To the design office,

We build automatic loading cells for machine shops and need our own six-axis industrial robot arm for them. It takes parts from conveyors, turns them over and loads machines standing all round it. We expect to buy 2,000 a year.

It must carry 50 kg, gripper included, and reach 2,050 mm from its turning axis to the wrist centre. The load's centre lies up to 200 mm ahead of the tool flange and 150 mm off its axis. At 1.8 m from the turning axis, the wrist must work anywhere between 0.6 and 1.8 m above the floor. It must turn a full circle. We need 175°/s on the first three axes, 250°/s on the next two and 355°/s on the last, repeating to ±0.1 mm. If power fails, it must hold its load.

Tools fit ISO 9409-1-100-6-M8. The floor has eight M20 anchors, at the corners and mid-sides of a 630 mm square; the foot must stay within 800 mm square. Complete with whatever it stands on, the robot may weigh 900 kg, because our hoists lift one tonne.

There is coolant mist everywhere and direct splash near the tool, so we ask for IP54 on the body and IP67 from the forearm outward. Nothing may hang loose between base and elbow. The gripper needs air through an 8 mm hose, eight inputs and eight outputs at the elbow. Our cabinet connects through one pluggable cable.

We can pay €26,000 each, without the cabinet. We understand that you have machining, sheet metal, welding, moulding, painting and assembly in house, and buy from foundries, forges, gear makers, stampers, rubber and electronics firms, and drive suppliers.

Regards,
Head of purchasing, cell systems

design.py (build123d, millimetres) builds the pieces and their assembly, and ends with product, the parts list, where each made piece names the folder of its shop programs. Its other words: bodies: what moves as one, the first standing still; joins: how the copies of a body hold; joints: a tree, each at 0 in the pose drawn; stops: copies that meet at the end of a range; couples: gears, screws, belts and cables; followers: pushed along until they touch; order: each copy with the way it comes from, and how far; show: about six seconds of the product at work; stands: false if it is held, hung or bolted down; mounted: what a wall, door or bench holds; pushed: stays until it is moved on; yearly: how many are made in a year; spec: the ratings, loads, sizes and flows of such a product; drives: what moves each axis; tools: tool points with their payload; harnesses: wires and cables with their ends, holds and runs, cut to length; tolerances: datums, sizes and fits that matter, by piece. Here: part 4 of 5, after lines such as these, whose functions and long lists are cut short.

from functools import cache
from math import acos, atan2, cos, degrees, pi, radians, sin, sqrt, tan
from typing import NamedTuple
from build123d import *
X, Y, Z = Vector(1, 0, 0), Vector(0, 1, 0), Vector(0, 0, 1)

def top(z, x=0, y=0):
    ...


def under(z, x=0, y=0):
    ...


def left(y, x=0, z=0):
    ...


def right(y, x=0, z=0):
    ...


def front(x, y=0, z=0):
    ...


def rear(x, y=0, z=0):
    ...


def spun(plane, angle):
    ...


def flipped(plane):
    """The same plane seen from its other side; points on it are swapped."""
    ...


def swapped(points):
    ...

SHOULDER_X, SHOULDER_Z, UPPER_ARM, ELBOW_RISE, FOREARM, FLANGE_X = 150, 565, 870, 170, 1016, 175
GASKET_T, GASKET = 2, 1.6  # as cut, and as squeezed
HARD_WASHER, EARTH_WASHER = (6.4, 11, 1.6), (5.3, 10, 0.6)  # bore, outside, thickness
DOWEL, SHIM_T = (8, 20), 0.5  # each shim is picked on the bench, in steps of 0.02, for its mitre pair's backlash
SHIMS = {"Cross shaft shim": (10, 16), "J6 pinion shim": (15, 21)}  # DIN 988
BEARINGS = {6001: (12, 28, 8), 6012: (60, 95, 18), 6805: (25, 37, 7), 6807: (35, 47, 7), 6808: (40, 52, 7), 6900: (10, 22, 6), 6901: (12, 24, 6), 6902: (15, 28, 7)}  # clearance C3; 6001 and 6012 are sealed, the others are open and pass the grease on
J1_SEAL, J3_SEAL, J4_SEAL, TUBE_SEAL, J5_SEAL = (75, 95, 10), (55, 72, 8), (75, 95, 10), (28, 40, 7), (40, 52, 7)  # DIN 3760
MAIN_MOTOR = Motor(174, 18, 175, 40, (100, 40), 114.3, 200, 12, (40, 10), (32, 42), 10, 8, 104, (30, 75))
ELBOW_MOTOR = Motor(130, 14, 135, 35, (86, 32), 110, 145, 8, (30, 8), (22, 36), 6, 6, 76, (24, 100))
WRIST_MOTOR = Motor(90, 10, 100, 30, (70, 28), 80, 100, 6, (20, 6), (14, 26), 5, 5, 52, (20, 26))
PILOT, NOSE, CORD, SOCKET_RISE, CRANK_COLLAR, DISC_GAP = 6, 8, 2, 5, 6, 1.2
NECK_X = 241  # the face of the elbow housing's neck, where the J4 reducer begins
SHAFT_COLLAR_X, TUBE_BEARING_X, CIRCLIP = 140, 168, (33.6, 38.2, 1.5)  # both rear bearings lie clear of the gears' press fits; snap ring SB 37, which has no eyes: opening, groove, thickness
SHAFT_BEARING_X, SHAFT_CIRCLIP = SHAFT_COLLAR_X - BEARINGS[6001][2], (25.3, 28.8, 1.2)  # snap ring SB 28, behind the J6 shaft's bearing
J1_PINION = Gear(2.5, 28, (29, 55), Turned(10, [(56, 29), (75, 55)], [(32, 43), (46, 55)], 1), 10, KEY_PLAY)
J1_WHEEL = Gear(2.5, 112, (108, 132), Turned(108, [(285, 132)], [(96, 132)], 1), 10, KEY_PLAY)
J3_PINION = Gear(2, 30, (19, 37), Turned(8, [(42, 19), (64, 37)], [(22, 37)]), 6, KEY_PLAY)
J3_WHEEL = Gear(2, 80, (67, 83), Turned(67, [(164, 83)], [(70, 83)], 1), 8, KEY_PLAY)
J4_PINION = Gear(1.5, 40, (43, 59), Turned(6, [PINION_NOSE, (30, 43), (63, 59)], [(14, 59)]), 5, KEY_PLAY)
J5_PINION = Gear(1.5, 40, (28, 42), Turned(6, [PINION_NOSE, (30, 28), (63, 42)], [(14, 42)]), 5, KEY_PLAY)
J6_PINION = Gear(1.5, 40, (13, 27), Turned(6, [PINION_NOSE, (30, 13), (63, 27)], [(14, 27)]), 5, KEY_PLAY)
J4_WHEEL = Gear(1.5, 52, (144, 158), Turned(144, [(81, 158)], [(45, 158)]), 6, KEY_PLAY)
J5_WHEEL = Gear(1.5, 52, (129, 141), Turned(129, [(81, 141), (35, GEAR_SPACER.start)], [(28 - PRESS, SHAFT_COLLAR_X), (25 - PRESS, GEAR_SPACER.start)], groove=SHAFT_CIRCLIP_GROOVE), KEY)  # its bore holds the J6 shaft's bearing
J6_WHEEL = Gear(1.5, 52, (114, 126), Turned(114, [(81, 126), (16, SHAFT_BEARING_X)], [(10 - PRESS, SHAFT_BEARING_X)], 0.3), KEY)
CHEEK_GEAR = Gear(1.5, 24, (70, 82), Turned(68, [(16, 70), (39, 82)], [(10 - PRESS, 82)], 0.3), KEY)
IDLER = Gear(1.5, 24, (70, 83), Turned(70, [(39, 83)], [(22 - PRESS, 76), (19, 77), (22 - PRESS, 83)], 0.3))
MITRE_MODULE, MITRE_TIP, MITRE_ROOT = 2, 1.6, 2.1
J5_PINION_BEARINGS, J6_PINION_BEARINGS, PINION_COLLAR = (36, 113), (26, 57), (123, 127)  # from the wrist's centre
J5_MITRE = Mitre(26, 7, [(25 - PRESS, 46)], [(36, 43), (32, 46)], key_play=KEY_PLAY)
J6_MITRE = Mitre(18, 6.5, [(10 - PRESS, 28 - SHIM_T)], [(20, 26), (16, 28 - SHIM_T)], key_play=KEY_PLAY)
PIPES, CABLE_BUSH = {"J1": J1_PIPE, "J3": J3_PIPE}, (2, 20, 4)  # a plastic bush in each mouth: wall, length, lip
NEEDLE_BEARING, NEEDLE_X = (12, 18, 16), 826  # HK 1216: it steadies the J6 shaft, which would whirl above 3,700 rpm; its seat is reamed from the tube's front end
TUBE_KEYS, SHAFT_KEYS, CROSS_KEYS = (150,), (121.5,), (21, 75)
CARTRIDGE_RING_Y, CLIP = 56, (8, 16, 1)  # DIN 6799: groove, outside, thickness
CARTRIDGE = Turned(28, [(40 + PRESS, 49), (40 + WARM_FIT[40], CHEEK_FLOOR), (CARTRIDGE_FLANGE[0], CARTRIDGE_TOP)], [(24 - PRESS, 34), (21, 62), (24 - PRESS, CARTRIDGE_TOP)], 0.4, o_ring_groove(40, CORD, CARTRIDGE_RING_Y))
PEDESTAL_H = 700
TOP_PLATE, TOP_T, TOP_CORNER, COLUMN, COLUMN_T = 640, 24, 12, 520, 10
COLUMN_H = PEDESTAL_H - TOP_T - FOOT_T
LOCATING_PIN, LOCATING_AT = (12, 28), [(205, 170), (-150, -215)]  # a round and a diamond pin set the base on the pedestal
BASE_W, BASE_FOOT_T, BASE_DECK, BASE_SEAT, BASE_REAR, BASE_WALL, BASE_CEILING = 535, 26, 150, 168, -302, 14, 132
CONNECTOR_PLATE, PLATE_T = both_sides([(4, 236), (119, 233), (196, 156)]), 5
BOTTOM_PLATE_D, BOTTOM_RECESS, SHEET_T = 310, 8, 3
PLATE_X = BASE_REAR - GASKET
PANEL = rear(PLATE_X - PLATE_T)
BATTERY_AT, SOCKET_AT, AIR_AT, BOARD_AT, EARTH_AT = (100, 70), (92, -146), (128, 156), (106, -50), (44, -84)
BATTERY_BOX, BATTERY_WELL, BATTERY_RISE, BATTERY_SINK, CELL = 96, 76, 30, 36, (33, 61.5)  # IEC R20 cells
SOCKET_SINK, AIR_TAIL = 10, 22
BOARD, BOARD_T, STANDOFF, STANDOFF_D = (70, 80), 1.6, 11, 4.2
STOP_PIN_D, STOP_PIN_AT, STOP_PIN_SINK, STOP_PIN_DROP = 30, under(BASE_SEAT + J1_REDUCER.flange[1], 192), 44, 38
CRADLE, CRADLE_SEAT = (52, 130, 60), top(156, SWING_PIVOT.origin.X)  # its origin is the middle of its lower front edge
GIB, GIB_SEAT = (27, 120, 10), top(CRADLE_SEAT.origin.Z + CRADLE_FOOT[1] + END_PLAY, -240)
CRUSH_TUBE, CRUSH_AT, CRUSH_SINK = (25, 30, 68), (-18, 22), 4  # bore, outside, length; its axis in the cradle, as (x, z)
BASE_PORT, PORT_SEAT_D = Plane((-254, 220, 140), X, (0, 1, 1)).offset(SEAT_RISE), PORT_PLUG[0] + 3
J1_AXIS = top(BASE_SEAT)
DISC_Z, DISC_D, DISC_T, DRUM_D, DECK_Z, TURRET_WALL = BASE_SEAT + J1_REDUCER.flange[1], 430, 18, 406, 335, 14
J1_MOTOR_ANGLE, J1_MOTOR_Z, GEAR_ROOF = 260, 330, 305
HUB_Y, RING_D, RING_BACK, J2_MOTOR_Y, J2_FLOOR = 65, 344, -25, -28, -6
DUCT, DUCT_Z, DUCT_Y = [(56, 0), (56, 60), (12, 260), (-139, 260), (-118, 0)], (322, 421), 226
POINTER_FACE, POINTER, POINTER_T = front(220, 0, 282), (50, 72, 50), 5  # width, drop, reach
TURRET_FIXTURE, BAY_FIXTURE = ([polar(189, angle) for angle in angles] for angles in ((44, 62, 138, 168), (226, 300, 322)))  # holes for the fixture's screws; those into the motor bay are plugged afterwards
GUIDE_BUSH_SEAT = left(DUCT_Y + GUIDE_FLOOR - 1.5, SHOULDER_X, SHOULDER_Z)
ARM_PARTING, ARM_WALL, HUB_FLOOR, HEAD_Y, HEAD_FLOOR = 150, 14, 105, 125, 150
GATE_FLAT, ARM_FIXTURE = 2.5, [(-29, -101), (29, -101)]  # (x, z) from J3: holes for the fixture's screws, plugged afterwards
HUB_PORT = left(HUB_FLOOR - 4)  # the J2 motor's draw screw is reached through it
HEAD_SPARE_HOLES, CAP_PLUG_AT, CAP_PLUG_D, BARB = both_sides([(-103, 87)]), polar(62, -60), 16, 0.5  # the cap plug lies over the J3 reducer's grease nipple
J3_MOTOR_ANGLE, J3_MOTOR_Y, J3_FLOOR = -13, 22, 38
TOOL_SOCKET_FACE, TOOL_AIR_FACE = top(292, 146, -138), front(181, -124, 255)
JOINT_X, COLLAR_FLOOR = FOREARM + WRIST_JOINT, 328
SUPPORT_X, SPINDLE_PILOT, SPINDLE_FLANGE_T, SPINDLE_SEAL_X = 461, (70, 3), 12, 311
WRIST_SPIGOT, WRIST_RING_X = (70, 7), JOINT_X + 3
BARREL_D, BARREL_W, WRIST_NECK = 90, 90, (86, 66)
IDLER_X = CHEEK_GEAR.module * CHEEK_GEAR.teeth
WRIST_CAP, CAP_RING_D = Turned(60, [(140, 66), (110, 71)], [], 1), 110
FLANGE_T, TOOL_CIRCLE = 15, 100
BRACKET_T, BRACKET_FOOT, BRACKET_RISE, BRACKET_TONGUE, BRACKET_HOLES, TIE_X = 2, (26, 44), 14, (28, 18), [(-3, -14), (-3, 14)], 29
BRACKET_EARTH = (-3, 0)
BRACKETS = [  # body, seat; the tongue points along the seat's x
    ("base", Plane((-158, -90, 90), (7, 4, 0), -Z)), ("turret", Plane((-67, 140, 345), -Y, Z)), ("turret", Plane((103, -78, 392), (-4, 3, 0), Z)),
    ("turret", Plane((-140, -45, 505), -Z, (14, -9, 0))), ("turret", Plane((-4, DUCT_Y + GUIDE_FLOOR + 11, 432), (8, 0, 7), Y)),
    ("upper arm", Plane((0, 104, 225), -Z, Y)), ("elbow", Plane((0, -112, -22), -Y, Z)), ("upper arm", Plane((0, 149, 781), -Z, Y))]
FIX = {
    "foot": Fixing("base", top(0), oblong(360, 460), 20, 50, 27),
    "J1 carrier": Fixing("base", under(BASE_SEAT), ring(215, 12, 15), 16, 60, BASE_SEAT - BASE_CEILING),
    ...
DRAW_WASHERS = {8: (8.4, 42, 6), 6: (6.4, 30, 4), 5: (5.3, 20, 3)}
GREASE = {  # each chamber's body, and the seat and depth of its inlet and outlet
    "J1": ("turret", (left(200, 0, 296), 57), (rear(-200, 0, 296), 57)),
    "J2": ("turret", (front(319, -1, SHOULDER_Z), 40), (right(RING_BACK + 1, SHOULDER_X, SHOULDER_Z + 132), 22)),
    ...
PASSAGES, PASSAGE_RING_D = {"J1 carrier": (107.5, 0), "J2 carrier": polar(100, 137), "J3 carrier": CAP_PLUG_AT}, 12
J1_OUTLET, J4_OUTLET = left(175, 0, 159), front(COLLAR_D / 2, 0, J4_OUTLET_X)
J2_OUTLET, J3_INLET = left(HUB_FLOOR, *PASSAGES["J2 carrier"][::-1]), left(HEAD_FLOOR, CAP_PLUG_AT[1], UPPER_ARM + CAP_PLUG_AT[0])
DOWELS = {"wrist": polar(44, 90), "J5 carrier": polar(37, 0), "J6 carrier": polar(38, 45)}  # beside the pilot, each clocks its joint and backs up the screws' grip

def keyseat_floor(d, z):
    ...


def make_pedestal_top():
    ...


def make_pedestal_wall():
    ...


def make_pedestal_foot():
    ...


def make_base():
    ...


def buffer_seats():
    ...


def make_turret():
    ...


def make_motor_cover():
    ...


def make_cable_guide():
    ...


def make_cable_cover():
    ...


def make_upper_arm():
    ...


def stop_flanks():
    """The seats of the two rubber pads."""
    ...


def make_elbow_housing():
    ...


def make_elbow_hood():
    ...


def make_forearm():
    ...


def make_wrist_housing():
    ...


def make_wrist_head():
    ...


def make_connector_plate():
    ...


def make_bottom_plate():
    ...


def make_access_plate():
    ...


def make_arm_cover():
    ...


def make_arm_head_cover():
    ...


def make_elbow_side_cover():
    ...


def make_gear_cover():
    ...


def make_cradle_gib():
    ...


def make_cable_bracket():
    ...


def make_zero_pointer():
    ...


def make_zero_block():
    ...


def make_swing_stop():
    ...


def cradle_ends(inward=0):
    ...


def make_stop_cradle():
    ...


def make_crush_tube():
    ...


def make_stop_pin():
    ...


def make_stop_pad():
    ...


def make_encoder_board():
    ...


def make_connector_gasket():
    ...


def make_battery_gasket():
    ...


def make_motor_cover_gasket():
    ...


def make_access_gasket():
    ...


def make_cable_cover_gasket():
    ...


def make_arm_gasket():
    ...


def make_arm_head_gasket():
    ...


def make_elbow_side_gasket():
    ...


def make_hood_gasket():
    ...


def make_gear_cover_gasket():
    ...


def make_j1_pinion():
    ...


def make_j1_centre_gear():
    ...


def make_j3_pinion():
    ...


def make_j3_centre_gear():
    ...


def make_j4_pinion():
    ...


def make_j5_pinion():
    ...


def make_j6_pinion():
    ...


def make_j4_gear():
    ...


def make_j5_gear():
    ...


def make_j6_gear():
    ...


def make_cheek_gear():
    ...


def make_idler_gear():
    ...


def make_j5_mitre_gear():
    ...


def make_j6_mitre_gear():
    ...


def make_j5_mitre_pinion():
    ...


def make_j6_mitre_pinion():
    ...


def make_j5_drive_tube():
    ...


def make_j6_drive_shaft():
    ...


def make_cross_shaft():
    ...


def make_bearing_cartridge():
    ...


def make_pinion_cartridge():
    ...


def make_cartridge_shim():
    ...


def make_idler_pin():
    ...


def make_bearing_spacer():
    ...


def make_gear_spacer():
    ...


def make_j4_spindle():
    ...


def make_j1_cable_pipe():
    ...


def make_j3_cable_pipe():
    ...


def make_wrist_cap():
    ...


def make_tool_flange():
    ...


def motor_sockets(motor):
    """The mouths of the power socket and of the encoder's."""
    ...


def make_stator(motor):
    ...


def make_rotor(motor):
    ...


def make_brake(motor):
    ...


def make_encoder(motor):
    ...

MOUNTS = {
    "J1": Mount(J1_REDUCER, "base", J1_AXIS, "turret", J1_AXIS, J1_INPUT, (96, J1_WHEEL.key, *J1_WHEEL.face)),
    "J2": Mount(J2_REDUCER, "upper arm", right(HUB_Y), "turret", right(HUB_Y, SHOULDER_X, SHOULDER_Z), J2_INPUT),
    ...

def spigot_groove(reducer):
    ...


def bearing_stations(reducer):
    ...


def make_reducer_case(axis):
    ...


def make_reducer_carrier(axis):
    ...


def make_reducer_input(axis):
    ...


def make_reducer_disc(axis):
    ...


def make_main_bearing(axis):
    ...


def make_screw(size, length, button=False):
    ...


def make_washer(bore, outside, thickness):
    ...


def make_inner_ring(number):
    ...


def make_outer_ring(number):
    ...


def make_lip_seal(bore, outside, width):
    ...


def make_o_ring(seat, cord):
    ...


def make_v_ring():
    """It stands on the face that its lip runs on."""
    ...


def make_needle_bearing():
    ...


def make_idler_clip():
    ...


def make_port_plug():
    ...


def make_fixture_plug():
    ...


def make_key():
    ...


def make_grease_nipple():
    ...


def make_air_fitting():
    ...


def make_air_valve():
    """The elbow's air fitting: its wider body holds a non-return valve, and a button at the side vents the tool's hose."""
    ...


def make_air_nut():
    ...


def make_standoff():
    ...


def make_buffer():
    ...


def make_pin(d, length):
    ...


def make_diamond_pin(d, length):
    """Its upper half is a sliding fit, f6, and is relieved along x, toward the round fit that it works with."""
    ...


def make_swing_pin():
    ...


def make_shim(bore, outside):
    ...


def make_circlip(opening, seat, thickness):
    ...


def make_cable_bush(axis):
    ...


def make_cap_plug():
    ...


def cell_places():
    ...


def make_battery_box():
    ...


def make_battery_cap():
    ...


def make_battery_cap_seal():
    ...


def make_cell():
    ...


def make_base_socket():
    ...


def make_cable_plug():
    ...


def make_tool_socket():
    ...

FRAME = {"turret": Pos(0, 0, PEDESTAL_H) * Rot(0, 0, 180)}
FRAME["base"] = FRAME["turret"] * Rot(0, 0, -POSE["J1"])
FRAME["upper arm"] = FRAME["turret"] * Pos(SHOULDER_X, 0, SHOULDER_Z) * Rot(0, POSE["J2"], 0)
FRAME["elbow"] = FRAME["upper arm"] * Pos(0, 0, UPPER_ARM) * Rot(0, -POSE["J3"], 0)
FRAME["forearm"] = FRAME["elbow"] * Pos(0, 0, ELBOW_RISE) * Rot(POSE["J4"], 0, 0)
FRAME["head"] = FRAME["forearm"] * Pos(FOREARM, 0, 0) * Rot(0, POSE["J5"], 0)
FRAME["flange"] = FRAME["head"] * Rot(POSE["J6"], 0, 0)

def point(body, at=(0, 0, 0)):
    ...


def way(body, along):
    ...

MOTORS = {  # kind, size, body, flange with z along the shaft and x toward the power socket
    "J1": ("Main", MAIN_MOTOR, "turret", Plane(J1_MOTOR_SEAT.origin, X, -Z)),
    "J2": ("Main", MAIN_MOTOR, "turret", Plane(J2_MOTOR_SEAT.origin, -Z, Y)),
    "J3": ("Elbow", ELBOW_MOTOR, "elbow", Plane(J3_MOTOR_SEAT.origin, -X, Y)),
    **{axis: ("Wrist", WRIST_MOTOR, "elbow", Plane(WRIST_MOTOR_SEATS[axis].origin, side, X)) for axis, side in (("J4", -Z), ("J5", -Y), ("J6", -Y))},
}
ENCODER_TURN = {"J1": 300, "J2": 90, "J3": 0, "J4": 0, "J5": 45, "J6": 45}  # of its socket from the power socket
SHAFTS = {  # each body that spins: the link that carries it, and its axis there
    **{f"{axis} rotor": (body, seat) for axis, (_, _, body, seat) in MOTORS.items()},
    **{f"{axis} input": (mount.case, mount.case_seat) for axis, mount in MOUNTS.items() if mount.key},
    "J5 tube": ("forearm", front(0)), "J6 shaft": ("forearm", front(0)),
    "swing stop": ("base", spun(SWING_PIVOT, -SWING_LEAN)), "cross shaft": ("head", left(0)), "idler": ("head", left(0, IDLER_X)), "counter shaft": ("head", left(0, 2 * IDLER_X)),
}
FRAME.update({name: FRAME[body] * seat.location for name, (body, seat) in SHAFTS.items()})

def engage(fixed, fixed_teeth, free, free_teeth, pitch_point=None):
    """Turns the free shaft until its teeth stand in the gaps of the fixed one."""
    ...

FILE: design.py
BIG, SMALL = (MITRE_MODULE * mitre.teeth / 2 for mitre in (J5_MITRE, J6_MITRE))
TURNS = {
    "J1 rotor": engage("J1 input", J1_WHEEL.teeth, "J1 rotor", J1_PINION.teeth),
    "J3 rotor": engage("J3 input", J3_WHEEL.teeth, "J3 rotor", J3_PINION.teeth),
    "J4 rotor": engage("J4 input", J4_WHEEL.teeth, "J4 rotor", J4_PINION.teeth),
    "J5 rotor": engage("J5 tube", J5_WHEEL.teeth, "J5 rotor", J5_PINION.teeth),
    "J6 rotor": engage("J6 shaft", J6_WHEEL.teeth, "J6 rotor", J6_PINION.teeth),
    "J5 input": engage("J5 tube", J5_MITRE.teeth, "J5 input", J5_MITRE.teeth, point("forearm", (FOREARM - BIG, -BIG, 0))),
    "cross shaft": engage("J6 shaft", J6_MITRE.teeth, "cross shaft", J6_MITRE.teeth, point("forearm", (FOREARM - SMALL, SMALL, 0))),
    "idler": engage("cross shaft", CHEEK_GEAR.teeth, "idler", IDLER.teeth),
    "counter shaft": engage("idler", IDLER.teeth, "counter shaft", CHEEK_GEAR.teeth),
    "J6 input": engage("counter shaft", J6_MITRE.teeth, "J6 input", J6_MITRE.teeth, point("head", (2 * IDLER_X + SMALL, SMALL, 0))),
}

# ================================================================ where each copy stands: (body, plane)
HOME, CROSS = top(0), ("cross shaft", "counter shaft")
BATTERY_SEAT, SOCKET_SEAT, AIR_SEAT = (PANEL.shift_origin(PANEL.from_local_coords(at)) for at in (BATTERY_AT, SOCKET_AT, AIR_AT))
BATTERY_SEAT = BATTERY_SEAT.offset(GASKET)


def backward(z):
    return Plane((0, 0, z), X, -Z)


def on_gasket(fixing):
    return FIX[fixing].on.offset(GASKET)


def lifted(fixing):
    """For a cover that is drawn in its link's frame."""
    return Plane(FIX[fixing].on.z_dir * GASKET, X, Z)


def spots(on, points):
    return [Plane(on.location * Pos(*at)) for at in points]


def under_heads(*fixings):
    return [(fix.body, seat) for fix in map(FIX.get, fixings) for seat in spots(fix.on.offset(fix.grip), fix.at)]


GASKETS = {"connector plate": "Connector gasket", "battery box": "Battery gasket", "motor cover": "Motor cover gasket", "wall plate": "Access gasket", "duct plate": "Access gasket", "cable cover": "Cable cover gasket",
           "arm cover": "Arm gasket", "head cover": "Arm head gasket", "side cover": "Elbow side gasket", "hood": "Hood gasket", "gear cover": "Gear cover gasket"}
BEARING_PLACES = {  # inner ring's body, outer ring's body, the shaft whose axis places it, z
    6805: [("J5 tube", "J4 input", "J5 tube", TUBE_BEARING_X)], 6807: [("J5 tube", "forearm", "J5 tube", FOREARM - z - BEARINGS[6807][2]) for z in J5_PINION_BEARINGS],
    6902: [("J6 shaft", "J5 tube", "J5 tube", FOREARM - z - BEARINGS[6902][2]) for z in J6_PINION_BEARINGS],
    6001: [("J6 shaft", "J5 tube", "J5 tube", SHAFT_BEARING_X)], 6012: [("elbow", "forearm", "J5 tube", SUPPORT_X)], 6808: [("head", "forearm", "cross shaft", 30)],
    6901: [(shaft, "head", shaft, z) for shaft in CROSS for z in (CARTRIDGE.start, 62)], 6900: [("head", "idler", "idler", z) for z in (70, 77)],
}
O_RINGS = {  # seat, cord, places
    **{f"{axis} case O-ring": (m.reducer.spigot[0], m.reducer.cord, [(m.case, m.case_seat.offset(spigot_groove(m.reducer)))]) for axis, m in MOUNTS.items()},
    **{f"{axis} nose O-ring": (m.reducer.nose, CORD, [(m.carrier, m.carrier_seat.offset(-NOSE / 2))]) for axis, m in MOUNTS.items()},
    **{f"{kind} motor O-ring": (motor.pilot, CORD, [(body, seat.offset(PILOT / 2)) for other, _, body, seat in MOTORS.values() if other == kind]) for kind, motor, _, _ in MOTORS.values()},
    "Passage O-ring": (PASSAGE_RING_D - 0.4 * CORD, CORD, [(FIX[name].body, *spots(FIX[name].on.offset(-0.4 * CORD), [at])) for name, at in PASSAGES.items()]),
    "Forearm O-ring": (WRIST_SPIGOT[0], CORD, [("forearm", front(WRIST_RING_X))]),
    "Cartridge O-ring": (CARTRIDGE.groove[0], CORD, [("head", SHAFTS[shaft][1].offset(CARTRIDGE_RING_Y)) for shaft in CROSS]),
    "Wrist cap O-ring": (CAP_RING_D - 0.4 * CORD, CORD, [("head", MOUNTS["J5"].case_seat.offset(WRIST_CAP.start + 0.4 * CORD))]),
}
PLACES = {
    "Pedestal foot": [("base", top(-PEDESTAL_H))],
    "Pedestal wall": [("base", Plane(Rot(0, 0, 90 * k) * front(COLUMN / 2 - COLUMN_T, COLUMN_T / 2, -TOP_T - COLUMN_H / 2).location)) for k in range(4)],
    "Pedestal top": [("base", HOME)], "Base": [("base", HOME)], "Connector plate": [("base", rear(PLATE_X))],
    "Foot washer": [("base", seat) for seat in spots(top(BASE_FOOT_T - 2), FIX["foot"].at)],
    "Bottom plate": [("base", FIX["bottom plate"].on)], "Zero block": [("base", FIX["zero block"].on)], "Encoder board": [("base", FIX["board"].on)],
    "Standoff": [("base", seat) for seat in spots(FIX["board"].on.offset(-STANDOFF - PLATE_T), FIX["board"].at)],
    "Battery box": [("base", BATTERY_SEAT)], **{name: [("base", BATTERY_SEAT.offset(BATTERY_RISE))] for name in ("Battery cap", "Battery cap seal")},
    "Cell": [("base", flipped(seat.offset(CELL[1])) if k % 2 else seat) for k, seat in enumerate(spots(BATTERY_SEAT.offset(BATTERY_RISE - CELL[1]), cell_places()))],
    "Base socket": [("base", SOCKET_SEAT)], "Cable plug": [("base", SOCKET_SEAT)],
    "Air fitting": [("base", AIR_SEAT)], "Air valve": [("elbow", TOOL_AIR_FACE)], "Air nut": [("base", flipped(AIR_SEAT).offset(PLATE_T))],
    "J1 cable pipe": [("base", J1_AXIS)], "J1 pipe seal": [("turret", under(GEAR_ROOF + J1_SEAL[2] + 1))],
    "Turret": [("turret", HOME)], "Motor cover": [("turret", lifted("motor cover"))], "Cable guide": [("turret", HOME)], "Cable cover": [("turret", lifted("cable cover"))],
    "Access plate": [("turret", on_gasket("wall plate")), ("turret", on_gasket("duct plate"))], "Zero pointer": [("turret", spun(POINTER_FACE, -90))],
    "Stop buffer": [("turret", seat) for seat in buffer_seats()], "Stop pad": [("elbow", seat) for seat in stop_flanks()], "Cable bracket": BRACKETS,
    "Swing stop": [("swing stop", HOME)], "Swing pin": [("swing stop", HOME)], "Stop pin": [("turret", STOP_PIN_AT)],
    "Stop cradle": [("base", CRADLE_SEAT)], "Cradle gib": [("base", GIB_SEAT)], "Crush tube": [("base", Plane(CRADLE_SEAT.location * seat.location)) for seat in cradle_ends(CRUSH_SINK)],
    **{name: [("base", Plane((*at, -LOCATING_PIN[1] / 2), Vector(LOCATING_AT[0]) - Vector(LOCATING_AT[1]), Z))] for name, at in zip(("Locating pin", "Diamond pin"), LOCATING_AT)},
    "Dowel": [(FIX[name].body, spun(*spots(FIX[name].on.offset(-DOWEL[1] / 2), [at]), degrees(atan2(*at[::-1])))) for name, at in DOWELS.items()],
    **{f"{axis} cable bush": [(MOUNTS[axis].carrier, flipped(MOUNTS[axis].carrier_seat.offset(pipe.start))), (MOUNTS[axis].carrier, MOUNTS[axis].carrier_seat.offset(pipe.inside[0][1]))] for axis, pipe in PIPES.items()},
    "J2 cable bush": [("turret", GUIDE_BUSH_SEAT)],
    "Outlet plug": [("base", J1_OUTLET.offset(-0.5)), ("upper arm", J2_OUTLET), ("forearm", Plane(front(0).location * J4_OUTLET.offset(-0.5).location))],
    "Upper arm": [("upper arm", HOME)], "Arm cover": [("upper arm", on_gasket("arm cover"))], "Arm head cover": [("upper arm", on_gasket("head cover"))],
    "Cap plug": [("upper arm", *spots(on_gasket("head cover").offset(SHEET_T), [CAP_PLUG_AT]))], "Port plug": [("upper arm", HUB_PORT), ("base", BASE_PORT)],
    "Fixture plug": [*(("upper arm", seat) for seat in spots(right(HEAD_Y + 5, 0, UPPER_ARM), ARM_FIXTURE)), *(("turret", seat) for seat in spots(under(DISC_Z + 11), swapped(BAY_FIXTURE)))],
    "V-ring": [("upper arm", right(DUCT_Y))], "Earth washer": under_heads("earth", "arm earth", "base earth"),
    "J3 cable pipe": [("upper arm", MOUNTS["J3"].carrier_seat)], "J3 pipe seal": [("elbow", left(J3_FLOOR - J3_SEAL[2] - 1))],
    "Elbow housing": [("elbow", HOME)], "Elbow hood": [("elbow", lifted("hood"))], "Elbow side cover": [("elbow", on_gasket("side cover"))], "Tool socket": [("elbow", TOOL_SOCKET_FACE)],
    "Forearm": [("forearm", front(0))], "Bearing spacer": [("J5 tube", backward(FOREARM))], "Wrist housing": [("forearm", top(0, FOREARM))],
    "Pinion cartridge": [("forearm", rear(FOREARM))], "Cartridge shim": [("forearm", FIX["pinion cartridge"].on)], "Circlip": [("J4 input", backward(TUBE_BEARING_X - NECK_X))],
    "Tube seal": [("forearm", front(JOINT_X + WRIST_SPIGOT[1] - TUBE_SEAL[2] - 1)), ("elbow", rear(SPINDLE_SEAL_X, 0, ELBOW_RISE))],
    "J4 spindle": [("elbow", front(0, 0, ELBOW_RISE))], "Spindle seal": [("forearm", rear(SUPPORT_X))],
    "Shaft circlip": [("J5 tube", backward(SHAFT_BEARING_X))], "Gear spacer": [("J5 tube", HOME)], "Needle bearing": [("J5 tube", top(NEEDLE_X))], "Cheek seal": [("forearm", right(BARREL_W / 2 - 0.5, FOREARM))],
    "Wrist head": [("head", HOME)], "Wrist cap": [("head", MOUNTS["J5"].case_seat)], "Gear cover": [("head", on_gasket("gear cover"))],
    "Idler clip": [("head", left(IDLER.face[1], IDLER_X))],
    "Bearing cartridge": [SHAFTS[shaft] for shaft in CROSS], "Idler pin": [SHAFTS["idler"]], "Tool flange": [("flange", FIX["J6 carrier"].on)],
    **{f"{axis} pinion": [(f"{axis} rotor", HOME)] for axis in ("J1", "J3", "J4", "J5", "J6")},
    "J1 centre gear": [("J1 input", HOME)], "J3 centre gear": [("J3 input", HOME)], "J4 gear": [("J4 input", top(-NECK_X))],
    "J5 gear": [("J5 tube", HOME)], "J6 gear": [("J6 shaft", HOME)], "J5 drive tube": [("J5 tube", HOME)], "J6 drive shaft": [("J6 shaft", HOME)],
    "Cross shaft": [(shaft, HOME) for shaft in CROSS], "Cheek gear": [(shaft, HOME) for shaft in CROSS], "Idler gear": [("idler", HOME)],
    "J5 mitre pinion": [("J5 tube", backward(FOREARM))], "J6 mitre pinion": [("J6 shaft", backward(FOREARM))], "J5 mitre gear": [("J5 input", top(-BARREL_W / 2))],
    "J6 pinion shim": [("J6 shaft", top(FOREARM - J6_PINION_BEARINGS[0]))], "Cross shaft shim": [(shaft, backward(CARTRIDGE.start)) for shaft in CROSS],
    "J6 mitre gear": [*((shaft, HOME) for shaft in CROSS), ("J6 input", backward(FLANGE_X - FLANGE_T - 2 * IDLER_X))],
    "Key": [(shaft, keyseat_floor(d, z)) for shaft, d, keys in (("J5 tube", 25, TUBE_KEYS), ("J6 shaft", 10, SHAFT_KEYS), *((s, 10, CROSS_KEYS) for s in CROSS)) for z in keys],
    **{f"Draw washer M{size}": [(f.body, f.on.offset(f.grip - thickness)) for name, f in FIX.items() if name.endswith("pinion") and f.size == size] for size, (_, _, thickness) in DRAW_WASHERS.items()},
    "Grease nipple": [*((body, inlet[0]) for body, inlet, _ in GREASE.values()), ("upper arm", J3_INLET)],
    "Grease plug": [*((body, outlet[0]) for body, _, outlet in GREASE.values()), ("head", MOUNTS["J5"].case_seat.offset(WRIST_CAP.outside[-1][1]))],
    **{name: places for name, (_, _, places) in O_RINGS.items()},
}
REDUCER_PARTS, MOTOR_PARTS = ("reducer case", "reducer carrier", "reducer input", "reducer disc", "main bearing"), ("stator", "rotor", "brake", "encoder")
MOTOR_COPY, SCREWS = {}, {}


def enter(name, places):
    """Adds copies of a piece and gives their names."""
    PLACES.setdefault(name, []).extend(places)
    return copies(name)[-len(places):]


def copies(*names):
    return [f"{name}-{k + 1}" for name in names for k in range(len(PLACES[name]))]


def screw_name(fix):
    return f"{'Button' if fix.button else 'Cap'} screw M{fix.size}x{fix.length}{', thread lock' * fix.locked}"


for axis, mount in MOUNTS.items():
    near, far, _ = mount.reducer.cheeks
    enter(f"{axis} reducer case", [(mount.case, mount.case_seat)])
    enter(f"{axis} reducer carrier", [(mount.carrier, mount.carrier_seat)])
    enter(f"{axis} reducer input", [(f"{axis} input", HOME) if mount.key else ("J2 rotor", backward(HUB_Y - J2_MOTOR_Y))])
    enter(f"{axis} reducer disc", [(mount.carrier, mount.carrier_seat.offset(z)) for z in (near + 0.1, (near + far + DISC_GAP) / 2)])
    enter(f"{axis} main bearing", [(mount.case, mount.case_seat.offset(z)) for z in bearing_stations(mount.reducer)])
for axis, (kind, _, body, seat) in MOTORS.items():
    seats = ((body, seat), (f"{axis} rotor", HOME), (body, seat), (body, spun(seat, ENCODER_TURN[axis])))
    MOTOR_COPY[axis] = {piece: enter(f"{kind} motor {piece}", [place])[0] for piece, place in zip(MOTOR_PARTS, seats)}
for number, seats in BEARING_PLACES.items():
    for side, name in enumerate(("inner", "outer")):
        enter(f"Bearing {number} {name} ring", [(seat[side], Plane(FRAME[seat[side]].inverse() * FRAME[seat[2]] * Pos(0, 0, seat[3]))) for seat in seats])
for name, fix in FIX.items():
    SCREWS[name] = enter(screw_name(fix), [(fix.body, seat) for seat in spots(fix.on.offset(fix.grip + fix.packing), fix.at)])
GASKET_COPY = {fixing: enter(name, [(FIX[fixing].body, FIX[fixing].on)]) for fixing, name in GASKETS.items()}
HARD_WASHERS = {fixing: enter("Hardened washer", under_heads(fixing)) for fixing in ("J4 carrier", "J5 carrier")}


def placed(name, piece):
    return [FRAME[body] * seat.location * piece for body, seat in PLACES[name]]


if __name__ == "__main__":
    assembly = Compound(children=[
        *placed("Pedestal foot", make_pedestal_foot()),  # Pedestal foot
        *placed("Pedestal wall", make_pedestal_wall()),  # Pedestal wall
        *placed("Pedestal top", make_pedestal_top()),  # Pedestal top
        *placed("Base", make_base()),  # Base
        *placed("Connector plate", make_connector_plate()),  # Connector plate
        *placed("Foot washer", make_washer(21, 37, 3)),  # Foot washer
        *placed("Bottom plate", make_bottom_plate()),  # Bottom plate
        *placed("Zero block", make_zero_block()),  # Zero block
        *placed("Encoder board", make_encoder_board()),  # Encoder board
        *placed("Standoff", make_standoff()),  # Standoff
        *placed("Battery box", make_battery_box()),  # Battery box
        *placed("Battery cap", make_battery_cap()),  # Battery cap
        *placed("Cell", make_cell()),  # Cell
        *placed("Base socket", make_base_socket()),  # Base socket
        *placed("Cable plug", make_cable_plug()),  # Cable plug
        *placed("Air fitting", make_air_fitting()),  # Air fitting
        *placed("Air valve", make_air_valve()),  # Air valve
        *placed("Air nut", make_air_nut()),  # Air nut
        *placed("J1 cable pipe", make_j1_cable_pipe()),  # J1 cable pipe
        *placed("J1 pipe seal", make_lip_seal(*J1_SEAL)),  # J1 pipe seal
        *placed("Turret", make_turret()),  # Turret
        *placed("Motor cover", make_motor_cover()),  # Motor cover
        *placed("Cable guide", make_cable_guide()),  # Cable guide
        *placed("Cable cover", make_cable_cover()),  # Cable cover
        *placed("Access plate", make_access_plate()),  # Access plate
        *placed("Zero pointer", make_zero_pointer()),  # Zero pointer
        *placed("Stop buffer", make_buffer()),  # Stop buffer
        *placed("Cable bracket", make_cable_bracket()),  # Cable bracket
        *placed("Upper arm", make_upper_arm()),  # Upper arm
        *placed("Arm cover", make_arm_cover()),  # Arm cover
        *placed("Arm head cover", make_arm_head_cover()),  # Arm head cover
        *placed("Cap plug", make_cap_plug()),  # Cap plug
        *placed("Port plug", make_port_plug()),  # Port plug
        *placed("Fixture plug", make_fixture_plug()),  # Fixture plug
        *placed("V-ring", make_v_ring()),  # V-ring
        *placed("Earth washer", make_washer(*EARTH_WASHER)),  # Earth washer
        *placed("J3 cable pipe", make_j3_cable_pipe()),  # J3 cable pipe
        *placed("J3 pipe seal", make_lip_seal(*J3_SEAL)),  # J3 pipe seal
        *placed("Elbow housing", make_elbow_housing()),  # Elbow housing
        *placed("Elbow hood", make_elbow_hood()),  # Elbow hood
        *placed("Elbow side cover", make_elbow_side_cover()),  # Elbow side cover
        *placed("Tool socket", make_tool_socket()),  # Tool socket
        *placed("Forearm", make_forearm()),  # Forearm
        *placed("Bearing spacer", make_bearing_spacer()),  # Bearing spacer
        *placed("Wrist housing", make_wrist_housing()),  # Wrist housing
        *placed("Tube seal", make_lip_seal(*TUBE_SEAL)),  # Tube seal
        *placed("J4 spindle", make_j4_spindle()),  # J4 spindle
        *placed("Spindle seal", make_lip_seal(*J4_SEAL)),  # Spindle seal
        *placed("Gear spacer", make_gear_spacer()),  # Gear spacer
        *placed("Needle bearing", make_needle_bearing()),  # Needle bearing
        *placed("Cheek seal", make_lip_seal(*J5_SEAL)),  # Cheek seal
        *placed("Wrist head", make_wrist_head()),  # Wrist head
        *placed("Wrist cap", make_wrist_cap()),  # Wrist cap
        *placed("Gear cover", make_gear_cover()),  # Gear cover
        *placed("Idler clip", make_idler_clip()),  # Idler clip
        *placed("Bearing cartridge", make_bearing_cartridge()),  # Bearing cartridge
        *placed("Idler pin", make_idler_pin()),  # Idler pin
        *placed("Tool flange", make_tool_flange()),  # Tool flange
        *placed("J1 pinion", make_j1_pinion()),  # J1 pinion
        *placed("J3 pinion", make_j3_pinion()),  # J3 pinion
        *placed("J4 pinion", make_j4_pinion()),  # J4 pinion
        *placed("J5 pinion", make_j5_pinion()),  # J5 pinion
        *placed("J6 pinion", make_j6_pinion()),  # J6 pinion
        *placed("J1 centre gear", make_j1_centre_gear()),  # J1 centre gear
        *placed("J3 centre gear", make_j3_centre_gear()),  # J3 centre gear
        *placed("J4 gear", make_j4_gear()),  # J4 gear
        *placed("J5 gear", make_j5_gear()),  # J5 gear
        *placed("J6 gear", make_j6_gear()),  # J6 gear
        *placed("J5 drive tube", make_j5_drive_tube()),  # J5 drive tube
        *placed("J6 drive shaft", make_j6_drive_shaft()),  # J6 drive shaft
        *placed("Cross shaft", make_cross_shaft()),  # Cross shaft
        *placed("Cheek gear", make_cheek_gear()),  # Cheek gear
        *placed("Idler gear", make_idler_gear()),  # Idler gear
        *placed("J5 mitre gear", make_j5_mitre_gear()),  # J5 mitre gear
        *placed("J6 mitre gear", make_j6_mitre_gear()),  # J6 mitre gear
        *placed("Key", make_key()),  # Key
        *placed("Draw washer M8", make_washer(*DRAW_WASHERS[8])),  # Draw washer M8
        *placed("Draw washer M6", make_washer(*DRAW_WASHERS[6])),  # Draw washer M6
        *placed("Draw washer M5", make_washer(*DRAW_WASHERS[5])),  # Draw washer M5
        *placed("Grease nipple", make_grease_nipple()),  # Grease nipple
        *placed("Grease plug", make_screw(6, 8, button=True)),  # Grease plug
        *placed("J1 case O-ring", make_o_ring(*O_RINGS["J1 case O-ring"][:2])),  # J1 case O-ring
        *placed("J2 case O-ring", make_o_ring(*O_RINGS["J2 case O-ring"][:2])),  # J2 case O-ring
        *placed("J3 case O-ring", make_o_ring(*O_RINGS["J3 case O-ring"][:2])),  # J3 case O-ring
        *placed("J4 case O-ring", make_o_ring(*O_RINGS["J4 case O-ring"][:2])),  # J4 case O-ring
        *placed("J5 case O-ring", make_o_ring(*O_RINGS["J5 case O-ring"][:2])),  # J5 case O-ring
        *placed("J6 case O-ring", make_o_ring(*O_RINGS["J6 case O-ring"][:2])),  # J6 case O-ring
        *placed("J1 nose O-ring", make_o_ring(*O_RINGS["J1 nose O-ring"][:2])),  # J1 nose O-ring
        *placed("J2 nose O-ring", make_o_ring(*O_RINGS["J2 nose O-ring"][:2])),  # J2 nose O-ring
        *placed("J3 nose O-ring", make_o_ring(*O_RINGS["J3 nose O-ring"][:2])),  # J3 nose O-ring
        *placed("J4 nose O-ring", make_o_ring(*O_RINGS["J4 nose O-ring"][:2])),  # J4 nose O-ring
        *placed("J5 nose O-ring", make_o_ring(*O_RINGS["J5 nose O-ring"][:2])),  # J5 nose O-ring
        *placed("J6 nose O-ring", make_o_ring(*O_RINGS["J6 nose O-ring"][:2])),  # J6 nose O-ring
        *placed("Main motor O-ring", make_o_ring(*O_RINGS["Main motor O-ring"][:2])),  # Main motor O-ring
        *placed("Elbow motor O-ring", make_o_ring(*O_RINGS["Elbow motor O-ring"][:2])),  # Elbow motor O-ring
        *placed("Wrist motor O-ring", make_o_ring(*O_RINGS["Wrist motor O-ring"][:2])),  # Wrist motor O-ring
        *placed("Forearm O-ring", make_o_ring(*O_RINGS["Forearm O-ring"][:2])),  # Forearm O-ring
        *placed("Cartridge O-ring", make_o_ring(*O_RINGS["Cartridge O-ring"][:2])),  # Cartridge O-ring
        *placed("Wrist cap O-ring", make_o_ring(*O_RINGS["Wrist cap O-ring"][:2])),  # Wrist cap O-ring
        *placed("J1 reducer case", make_reducer_case("J1")),  # J1 reducer case
        *placed("J1 reducer carrier", make_reducer_carrier("J1")),  # J1 reducer carrier
        *placed("J1 reducer input", make_reducer_input("J1")),  # J1 reducer input
        *placed("J1 reducer disc", make_reducer_disc("J1")),  # J1 reducer disc
        *placed("J1 main bearing", make_main_bearing("J1")),  # J1 main bearing
        *placed("J2 reducer case", make_reducer_case("J2")),  # J2 reducer case
        *placed("J2 reducer carrier", make_reducer_carrier("J2")),  # J2 reducer carrier
        *placed("J2 reducer input", make_reducer_input("J2")),  # J2 reducer input
        *placed("J2 reducer disc", make_reducer_disc("J2")),  # J2 reducer disc
        *placed("J2 main bearing", make_main_bearing("J2")),  # J2 main bearing
        *placed("J3 reducer case", make_reducer_case("J3")),  # J3 reducer case
        *placed("J3 reducer carrier", make_reducer_carrier("J3")),  # J3 reducer carrier
        *placed("J3 reducer input", make_reducer_input("J3")),  # J3 reducer input
        *placed("J3 reducer disc", make_reducer_disc("J3")),  # J3 reducer disc
        *placed("J3 main bearing", make_main_bearing("J3")),  # J3 main bearing
        *placed("J4 reducer case", make_reducer_case("J4")),  # J4 reducer case
        *placed("J4 reducer carrier", make_reducer_carrier("J4")),  # J4 reducer carrier
        *placed("J4 reducer input", make_reducer_input("J4")),  # J4 reducer input
        *placed("J4 reducer disc", make_reducer_disc("J4")),  # J4 reducer disc
        *placed("J4 main bearing", make_main_bearing("J4")),  # J4 main bearing
        *placed("J5 reducer case", make_reducer_case("J5")),  # J5 reducer case
        *placed("J5 reducer carrier", make_reducer_carrier("J5")),  # J5 reducer carrier
        *placed("J5 reducer input", make_reducer_input("J5")),  # J5 reducer input
        *placed("J5 reducer disc", make_reducer_disc("J5")),  # J5 reducer disc
        *placed("J5 main bearing", make_main_bearing("J5")),  # J5 main bearing
        *placed("J6 reducer case", make_reducer_case("J6")),  # J6 reducer case
        *placed("J6 reducer carrier", make_reducer_carrier("J6")),  # J6 reducer carrier
        *placed("J6 reducer input", make_reducer_input("J6")),  # J6 reducer input
        *placed("J6 reducer disc", make_reducer_disc("J6")),  # J6 reducer disc
        *placed("J6 main bearing", make_main_bearing("J6")),  # J6 main bearing
        *placed("Main motor stator", make_stator(MAIN_MOTOR)),  # Main motor stator
        *placed("Main motor rotor", make_rotor(MAIN_MOTOR)),  # Main motor rotor
        *placed("Main motor brake", make_brake(MAIN_MOTOR)),  # Main motor brake
        *placed("Main motor encoder", make_encoder(MAIN_MOTOR)),  # Main motor encoder
        *placed("Elbow motor stator", make_stator(ELBOW_MOTOR)),  # Elbow motor stator
        *placed("Elbow motor rotor", make_rotor(ELBOW_MOTOR)),  # Elbow motor rotor

        *placed("Elbow motor brake", make_brake(ELBOW_MOTOR)),  # Elbow motor brake
        *placed("Elbow motor encoder", make_encoder(ELBOW_MOTOR)),  # Elbow motor encoder
        *placed("Wrist motor stator", make_stator(WRIST_MOTOR)),  # Wrist motor stator
        *placed("Wrist motor rotor", make_rotor(WRIST_MOTOR)),  # Wrist motor rotor
        *placed("Wrist motor brake", make_brake(WRIST_MOTOR)),  # Wrist motor brake
        *placed("Wrist motor encoder", make_encoder(WRIST_MOTOR)),  # Wrist motor encoder
        *placed("Bearing 6805 inner ring", make_inner_ring(6805)),  # Bearing 6805 inner ring
        *placed("Bearing 6805 outer ring", make_outer_ring(6805)),  # Bearing 6805 outer ring
        *placed("Bearing 6807 inner ring", make_inner_ring(6807)),  # Bearing 6807 inner ring
        *placed("Bearing 6807 outer ring", make_outer_ring(6807)),  # Bearing 6807 outer ring
        *placed("Bearing 6001 inner ring", make_inner_ring(6001)),  # Bearing 6001 inner ring
        *placed("Bearing 6001 outer ring", make_outer_ring(6001)),  # Bearing 6001 outer ring
        *placed("Bearing 6012 inner ring", make_inner_ring(6012)),  # Bearing 6012 inner ring
        *placed("Bearing 6012 outer ring", make_outer_ring(6012)),  # Bearing 6012 outer ring
        *placed("Bearing 6902 inner ring", make_inner_ring(6902)),  # Bearing 6902 inner ring
        *placed("Bearing 6902 outer ring", make_outer_ring(6902)),  # Bearing 6902 outer ring
        *placed("Bearing 6808 inner ring", make_inner_ring(6808)),  # Bearing 6808 inner ring
        *placed("Bearing 6808 outer ring", make_outer_ring(6808)),  # Bearing 6808 outer ring
        *placed("Bearing 6901 inner ring", make_inner_ring(6901)),  # Bearing 6901 inner ring
        *placed("Bearing 6901 outer ring", make_outer_ring(6901)),  # Bearing 6901 outer ring
        *placed("Bearing 6900 inner ring", make_inner_ring(6900)),  # Bearing 6900 inner ring
        *placed("Bearing 6900 outer ring", make_outer_ring(6900)),  # Bearing 6900 outer ring
        *placed("Cap screw M20x50, thread lock", make_screw(20, 50)),  # Cap screw M20x50, thread lock
        *placed("Cap screw M16x60, thread lock", make_screw(16, 60)),  # Cap screw M16x60, thread lock
        *placed("Button screw M6x12, thread lock", make_screw(6, 12, button=True)),  # Button screw M6x12, thread lock
        *placed("Cap screw M6x16, thread lock", make_screw(6, 16)),  # Cap screw M6x16, thread lock
        *placed("Cap screw M4x12", make_screw(4, 12)),  # Cap screw M4x12
        *placed("Cap screw M4x16", make_screw(4, 16)),  # Cap screw M4x16
        *placed("Button screw M5x6", make_screw(5, 6, button=True)),  # Button screw M5x6
        *placed("Cap screw M4x10, thread lock", make_screw(4, 10)),  # Cap screw M4x10, thread lock
        *placed("Cap screw M3x6, thread lock", make_screw(3, 6)),  # Cap screw M3x6, thread lock
        *placed("Cap screw M8x30, thread lock", make_screw(8, 30)),  # Cap screw M8x30, thread lock
        *placed("Cap screw M12x60, thread lock", make_screw(12, 60)),  # Cap screw M12x60, thread lock
        *placed("Cap screw M12x30, thread lock", make_screw(12, 30)),  # Cap screw M12x30, thread lock
        *placed("Cap screw M10x35, thread lock", make_screw(10, 35)),  # Cap screw M10x35, thread lock
        *placed("Cap screw M8x20, thread lock", make_screw(8, 20)),  # Cap screw M8x20, thread lock
        *placed("Cap screw M12x55, thread lock", make_screw(12, 55)),  # Cap screw M12x55, thread lock
        *placed("Button screw M5x10", make_screw(5, 10, button=True)),  # Button screw M5x10
        *placed("Cap screw M10x40, thread lock", make_screw(10, 40)),  # Cap screw M10x40, thread lock
        *placed("Cap screw M8x25, thread lock", make_screw(8, 25)),  # Cap screw M8x25, thread lock
        *placed("Cap screw M6x20, thread lock", make_screw(6, 20)),  # Cap screw M6x20, thread lock
        *placed("Cap screw M5x16, thread lock", make_screw(5, 16)),  # Cap screw M5x16, thread lock
        *placed("Cap screw M6x80, thread lock", make_screw(6, 80)),  # Cap screw M6x80, thread lock
        *placed("Cap screw M6x30, thread lock", make_screw(6, 30)),  # Cap screw M6x30, thread lock
        *placed("Cap screw M6x70, thread lock", make_screw(6, 70)),  # Cap screw M6x70, thread lock
        *placed("Cap screw M6x60, thread lock", make_screw(6, 60)),  # Cap screw M6x60, thread lock
        *placed("Cap screw M5x45, thread lock", make_screw(5, 45)),  # Cap screw M5x45, thread lock
        *placed("Button screw M5x8, thread lock", make_screw(5, 8, button=True)),  # Button screw M5x8, thread lock
        *placed("Button screw M8x20, thread lock", make_screw(8, 20, button=True)),  # Button screw M8x20, thread lock
        *placed("Cap screw M5x30, thread lock", make_screw(5, 30)),  # Cap screw M5x30, thread lock
        *placed("Connector gasket", make_connector_gasket()),  # Connector gasket
        *placed("Motor cover gasket", make_motor_cover_gasket()),  # Motor cover gasket
        *placed("Access gasket", make_access_gasket()),  # Access gasket
        *placed("Cable cover gasket", make_cable_cover_gasket()),  # Cable cover gasket
        *placed("Arm gasket", make_arm_gasket()),  # Arm gasket
        *placed("Arm head gasket", make_arm_head_gasket()),  # Arm head gasket
        *placed("Elbow side gasket", make_elbow_side_gasket()),  # Elbow side gasket
        *placed("Hood gasket", make_hood_gasket()),  # Hood gasket
        *placed("Gear cover gasket", make_gear_cover_gasket()),  # Gear cover gasket
        *placed("Battery gasket", make_battery_gasket()),  # Battery gasket
        *placed("Battery cap seal", make_battery_cap_seal()),  # Battery cap seal
        *placed("Hardened washer", make_washer(*HARD_WASHER)),  # Hardened washer
        *placed("Dowel", make_diamond_pin(*DOWEL)),  # Dowel
        *placed("Locating pin", make_pin(*LOCATING_PIN)),  # Locating pin
        *placed("Diamond pin", make_diamond_pin(*LOCATING_PIN)),  # Diamond pin
        *placed("Swing stop", make_swing_stop()),  # Swing stop
        *placed("Swing pin", make_swing_pin()),  # Swing pin
        *placed("Stop pin", make_stop_pin()),  # Stop pin
        *placed("Stop cradle", make_stop_cradle()),  # Stop cradle
        *placed("Cradle gib", make_cradle_gib()),  # Cradle gib
        *placed("Crush tube", make_crush_tube()),  # Crush tube
        *placed("Stop pad", make_stop_pad()),  # Stop pad
        *placed("J1 cable bush", make_cable_bush("J1")),  # J1 cable bush
        *placed("J2 cable bush", make_cable_bush("J2")),  # J2 cable bush
        *placed("J3 cable bush", make_cable_bush("J3")),  # J3 cable bush
        *placed("Outlet plug", make_fixture_plug()),  # Outlet plug
        *placed("Passage O-ring", make_o_ring(*O_RINGS["Passage O-ring"][:2])),  # Passage O-ring
        *placed("J5 mitre pinion", make_j5_mitre_pinion()),  # J5 mitre pinion
        *placed("J6 mitre pinion", make_j6_mitre_pinion()),  # J6 mitre pinion
        *placed("Pinion cartridge", make_pinion_cartridge()),  # Pinion cartridge
        *placed("Cartridge shim", make_cartridge_shim()),  # Cartridge shim
        *placed("J6 pinion shim", make_shim(*SHIMS["J6 pinion shim"])),  # J6 pinion shim
        *placed("Cross shaft shim", make_shim(*SHIMS["Cross shaft shim"])),  # Cross shaft shim
        *placed("Circlip", make_circlip(*CIRCLIP)),  # Circlip
        *placed("Shaft circlip", make_circlip(*SHAFT_CIRCLIP)),  # Shaft circlip
        *placed("Cap screw M3x10, thread lock", make_screw(3, 10)),  # Cap screw M3x10, thread lock
        *placed("Cap screw M6x90, thread lock", make_screw(6, 90)),  # Cap screw M6x90, thread lock
        *placed("Cap screw M5x12, thread lock", make_screw(5, 12)),  # Cap screw M5x12, thread lock
        *placed("Button screw M6x16, thread lock", make_screw(6, 16, button=True)),  # Button screw M6x16, thread lock
    ])

# ================================================================ wiring
# The controller stands in a cabinet of its own; its two-channel stop circuit cuts the amplifiers and the brake supply there.
# Rails, each fused in the cabinet and led through the connection cable and the base socket:
#   400 V, three phases from each of six amplifiers: at rated torque 16 A to J1 and J2 (39 A at the peak), 7 A to J3 (16 A), 3 A to J4, J5 and J6 (6.4 A);
#     rated torque is the lasting torque at low speed, and near top speed the amplifiers weaken the field
#   24 V from the brake relays: 1.2 A to J1 and J2, 0.8 A to J3, 0.5 A to each wrist brake, on two wires beside the motor's
#   24 V, 0.3 A from the servo card: the encoder board makes 5 V, 1.2 A of it for the encoders (0.2 A each), which answer on their serial pairs
#   24 V, 1 A from the I/O card: with eight inputs and eight outputs to the tool socket on the elbow
# and 6 V from the four cells in the base to the encoders' turn counters, which draw on it only while their 5 V is off; the controller watches the cells' voltage.
# Earth: from the leading contacts of the socket's frame to screws of their own on base and connector plate, and from the base on to the upper arm;
#   the pedestal over the bare faces under the base; turret and elbow over the earth wires and bare seats of their motors.
# Screens: each has a drain wire on a contact of its own, through to the cabinet; the board bonds them to the connector plate over its standoffs.
SOCKET_MODULES = {"J1": (4, 40, 830), "J2": (4, 40, 830), "J3": (4, 40, 830), "wrist and brakes": (36, 10, 400), "signals": (36, 4, 50)}  # poles, amps, volts; they crimp 6, 2.5 and 0.5 mm2
SOCKET_MODULE_NAMES = ", ".join("a module of {} poles {} A {} V".format(*module) for module in SOCKET_MODULES.values())
POWER_WIRES = {"Main": (4, "M23 6", 16, 1.2), "Elbow": (1.5, "M17 6", 7, 0.8), "Wrist": (0.75, "Mini-Fit 2x3", 3, 0.5)}  # mm2, plug, amps of motor and brake
COLOURS = "white brown green yellow grey pink blue red black violet grey-pink red-blue white-green brown-green white-yellow yellow-brown white-grey grey-brown".split()  # DIN 47100
AXES = list(MOTORS)
TOOL_CORES = [("+24V", 1), ("GND", 1), *((f"{kind}{k}", amps) for kind, amps in (("RI", 0.01), ("RO", 0.1)) for k in range(1, 9)), ("SCREEN", 0)]
TOOL_NETS = [(net, pin, amps) for pin, (net, amps) in enumerate(TOOL_CORES, 1)]
LINK_PAIRS = [("+24V_E", "GND", 0.3), *((f"SD_{axis}", f"XSD_{axis}", 0.02) for axis in AXES), ("CELL_SENSE", "GND", 0.001)]  # each is one twisted pair
LINK_ROW = len(LINK_PAIRS) + 1  # on the board a pair lies across both rows, and the screen comes last
LINK_NETS = [*((net, k + row * LINK_ROW, amps) for k, (*pair, amps) in enumerate(LINK_PAIRS, 1) for row, net in enumerate(pair)), ("SCREEN", LINK_ROW, 0)]
BRAKE_PIN, LINK_PIN, TOOL_PIN, EARTH_PIN = 37, 49, 66, 85  # first contacts, counted through the modules; twelve empty ones part phases from brakes, and the last two are the frame's
CONNECTOR, POWER_CONTACT = f"heavy-duty {EARTH_PIN + 1}", {"amps": SOCKET_MODULES["J1"][1]}
TIES = {  # bracket, the bundle's diameter, its place across the tongue; the J1 and J2 wires run apart, to stay cool
    "tie 1": (1, 20, -9), "main tie": (1, 13, 9), "tie 3": (3, 13, 0), "tie 4": (4, 20, 0), **{f"tie {k}": (k, 19, 0) for k in (2, 5, 6, 7, 8)}}
# Whatever passes a joint is thin and has ETFE insulation, so that the stretch on the axis bears the whole twist: 500 mm at J1, 300 mm at J3.
# The air hose takes the same twist as 4% of shear, which polyurethane springs back from.
TORSION_CABLE = "{}x0.14 screened twisted-pair robot cable, thin-wall ETFE"
TORSION_CABLE_D, TOOL_CABLE_CORES = {5: 3.2, 6: 3.4}, 6


def encoder_pins(axis):
    """The board's plug for an encoder, and the pin and amps of each net."""
    k = AXES.index(axis)
    plug, first, row = ("J2", 1 + 3 * k, 6) if k < 2 else ("J3", 3 * k - 5, 12)
    return plug, [("+5V", first, 0.2), ("GND", first + row, 0.2), (f"SD_{axis}", first + 1, 0.02), (f"XSD_{axis}", first + row + 1, 0.02), ("VBAT", first + 2, 0.001), ("SCREEN", first + row + 2, 0)]


def end(on, by, body, at, out, **more):
    return {"on": on, "by": by, "at": point(body, at), "out": way(body, out), **more}


def motor_end(axis, piece, leaves=None):
    kind, motor, body, seat = MOTORS[axis]
    power = piece == "stator"
    mouth = Plane(spun(seat, 0 if power else ENCODER_TURN[axis]).location * motor_sockets(motor)[not power].location)
    angled = {"exit": way(body, Vector(leaves).normalized())} if leaves else {}
    return end(MOTOR_COPY[axis][piece], POWER_WIRES[kind][1] if power else "M12 8", body, mouth.origin, mouth.z_dir, keyed="by the length and label of its lead", **angled)


def tie(number, bundle, aside):
    body, seat = BRACKETS[number - 1]
    return {"tie": f"Cable bracket-{number}", "at": point(body, seat.from_local_coords((TIE_X, aside, BRACKET_RISE + bundle / 2))), "along": way(body, seat.x_dir)}


def led(body, *points):
    return [point(body, at) for at in points]


def cable(kind, start, finish, cores):
    return {"kind": kind, "from": start, "to": finish, "cores": [[net, str(one), str(other), "bare" if net == "SCREEN" else COLOURS[k], amps] for k, (net, one, other, amps) in enumerate(cores)]}


def power_wires(axis):
    """Fine-stranded single wires, loose in their sleeve, bear the twist of the joints."""
    size, _, amps, brake = POWER_WIRES[MOTORS[axis][0]]
    wires = [(f"U_{axis}", size, "brown", amps), (f"V_{axis}", size, "black", amps), (f"W_{axis}", size, "grey", amps), ("PE", size, "green-yellow", 0),
             (f"BRAKE_{axis}", 0.5, "red", brake), (f"XBRAKE_{axis}", 0.5, "blue", brake)]
    pins = [*(4 * AXES.index(axis) + k for k in (1, 2, 3, 4)), *(BRAKE_PIN + 2 * AXES.index(axis) + k for k in (0, 1))]
    return [[net, f"socket.{pins[k - 1]}", f"{axis} power.{k}", f"{mm2} mm2 {colour} ETFE flex 600 V", load] for k, (net, mm2, colour, load) in enumerate(wires, 1)]


def torsion_cable(start, finish, cores):
    count = sum(net != "SCREEN" for net, *_ in cores)
    return {**cable(TORSION_CABLE.format(count), start, finish, cores), "d": TORSION_CABLE_D[count]}


def encoder_cable(axis):
    plug, pins = encoder_pins(axis)
    return torsion_cable(f"board {plug}", f"{axis} encoder", [(net, pin, k + 1, amps) for k, (net, pin, amps) in enumerate(pins)])


def from_socket(first, nets):
    return [(net, first + k, pin, amps) for k, (net, pin, amps) in enumerate(nets)]


def tool_cables():
    """Three share the cores; at each end a solder sleeve joins their screens to the drain of the first."""
    *cores, drain = from_socket(TOOL_PIN, TOOL_NETS)
    return [torsion_cable("socket", "tool", cores[k:k + TOOL_CABLE_CORES] + [drain] * (k == 0)) for k in range(0, len(cores), TOOL_CABLE_CORES)]


def sleeved(*via, cover="braid"):
    return {"via": list(via), "cover": cover}


# The ties are closed with each axis in the middle of its range, and the cables lie loose in their sleeve, so that each twists over its whole free length.
HARNESSES = [
    {"name": "Robot cable", "after": SCREWS["bracket 5"][-1],
     "ends": {
         "socket": end("Connector plate-1", CONNECTOR, "base", SOCKET_SEAT.from_local_coords((10, 0, -SOCKET_SINK)), Vector(3, 1, 1).normalized(), drawn="Base socket-1", **POWER_CONTACT),
         "earth": end(SCREWS["earth"][0], "ring M5", "base", FIX["earth"].on.from_local_coords(FIX["earth"].at[0]), -Y, row=way("base", X)),
         **{f"base earth {k}": end(name, "ring M5", "base", FIX["base earth"].on.from_local_coords(at), -Z, row=way("base", -X)) for k, (name, at) in enumerate(zip(SCREWS["base earth"], FIX["base earth"].at), 1)},
         "arm earth": end(SCREWS["arm earth"][0], "ring M5", "upper arm", FIX["arm earth"].on.from_local_coords((*BRACKET_EARTH, BRACKET_T)), Z, row=way("upper arm", Y)),
         **{f"board {plug}": {"board": "Encoder board-1", "ref": plug} for plug in ("J1", "J2", "J3")},
         "air inlet": end("Air fitting-1", "fitting", "base", AIR_SEAT.offset(-AIR_TAIL).origin, X),
         "air outlet": end("Air valve-1", "fitting", "elbow", TOOL_AIR_FACE.offset(-AIR_TAIL).origin, -X),
         "tool": end("Elbow housing-1", "M23 19", "elbow", TOOL_SOCKET_FACE.offset(-SOCKET_SINK).origin, -Z, drawn="Tool socket-1", fitted_in_place=True),
         **{f"{axis} power": motor_end(axis, "stator", leaves) for axis, leaves in zip(AXES, (Y, (-4, 3, 0), -Z, -X, -Z, -Z))},
         **{f"{axis} encoder": motor_end(axis, "encoder", -X if axis == "J4" else None) for axis in AXES}},
     "holds": {name: tie(*place) for name, place in TIES.items()},
     "runs": [
         sleeved("socket", 245, *led("base", (-245, -125, 105), (-205, -125, 62)), "tie 1"), ["board J2", 200, "tie 1"], ["board J3", 195, "tie 1"],
         ["socket", 180, *led("base", (-235, -115, 112)), "board J1"], ["socket", 110, *led("base", (-265, -125, 42)), "earth"],
         ["air inlet", 350, *led("base", (-243, 115, 122), (-243, 0, 75)), "tie 1"],
         ["socket", 200, *led("base", (-255, -110, 85), (-252, -40, 100)), "base earth 2"], ["base earth 1", 200, *led("base", (-245, 0, 95), (-200, -80, 66)), "tie 1"],
         sleeved("tie 1", 775, *led("base", (-35, -12, 92), (0, 0, 170)), *led("turret", (-11, 4, 330), (-20, -20, 440), (-28, -40, 540), (-68, -48, 575), (-110, -57, 545)), "tie 4"),
         sleeved("socket", 245, *led("base", (-240, -140, 105), (-195, -140, 62)), "main tie"),
         sleeved("main tie", 520, *led("base", (-22, -32, 84), (16, -14, 170)), *led("turret", (16, -14, 335), (36, -28, 390)), "tie 3"),
         sleeved("tie 3", 110, "J1 power"), sleeved("tie 3", 73, "J2 power"),
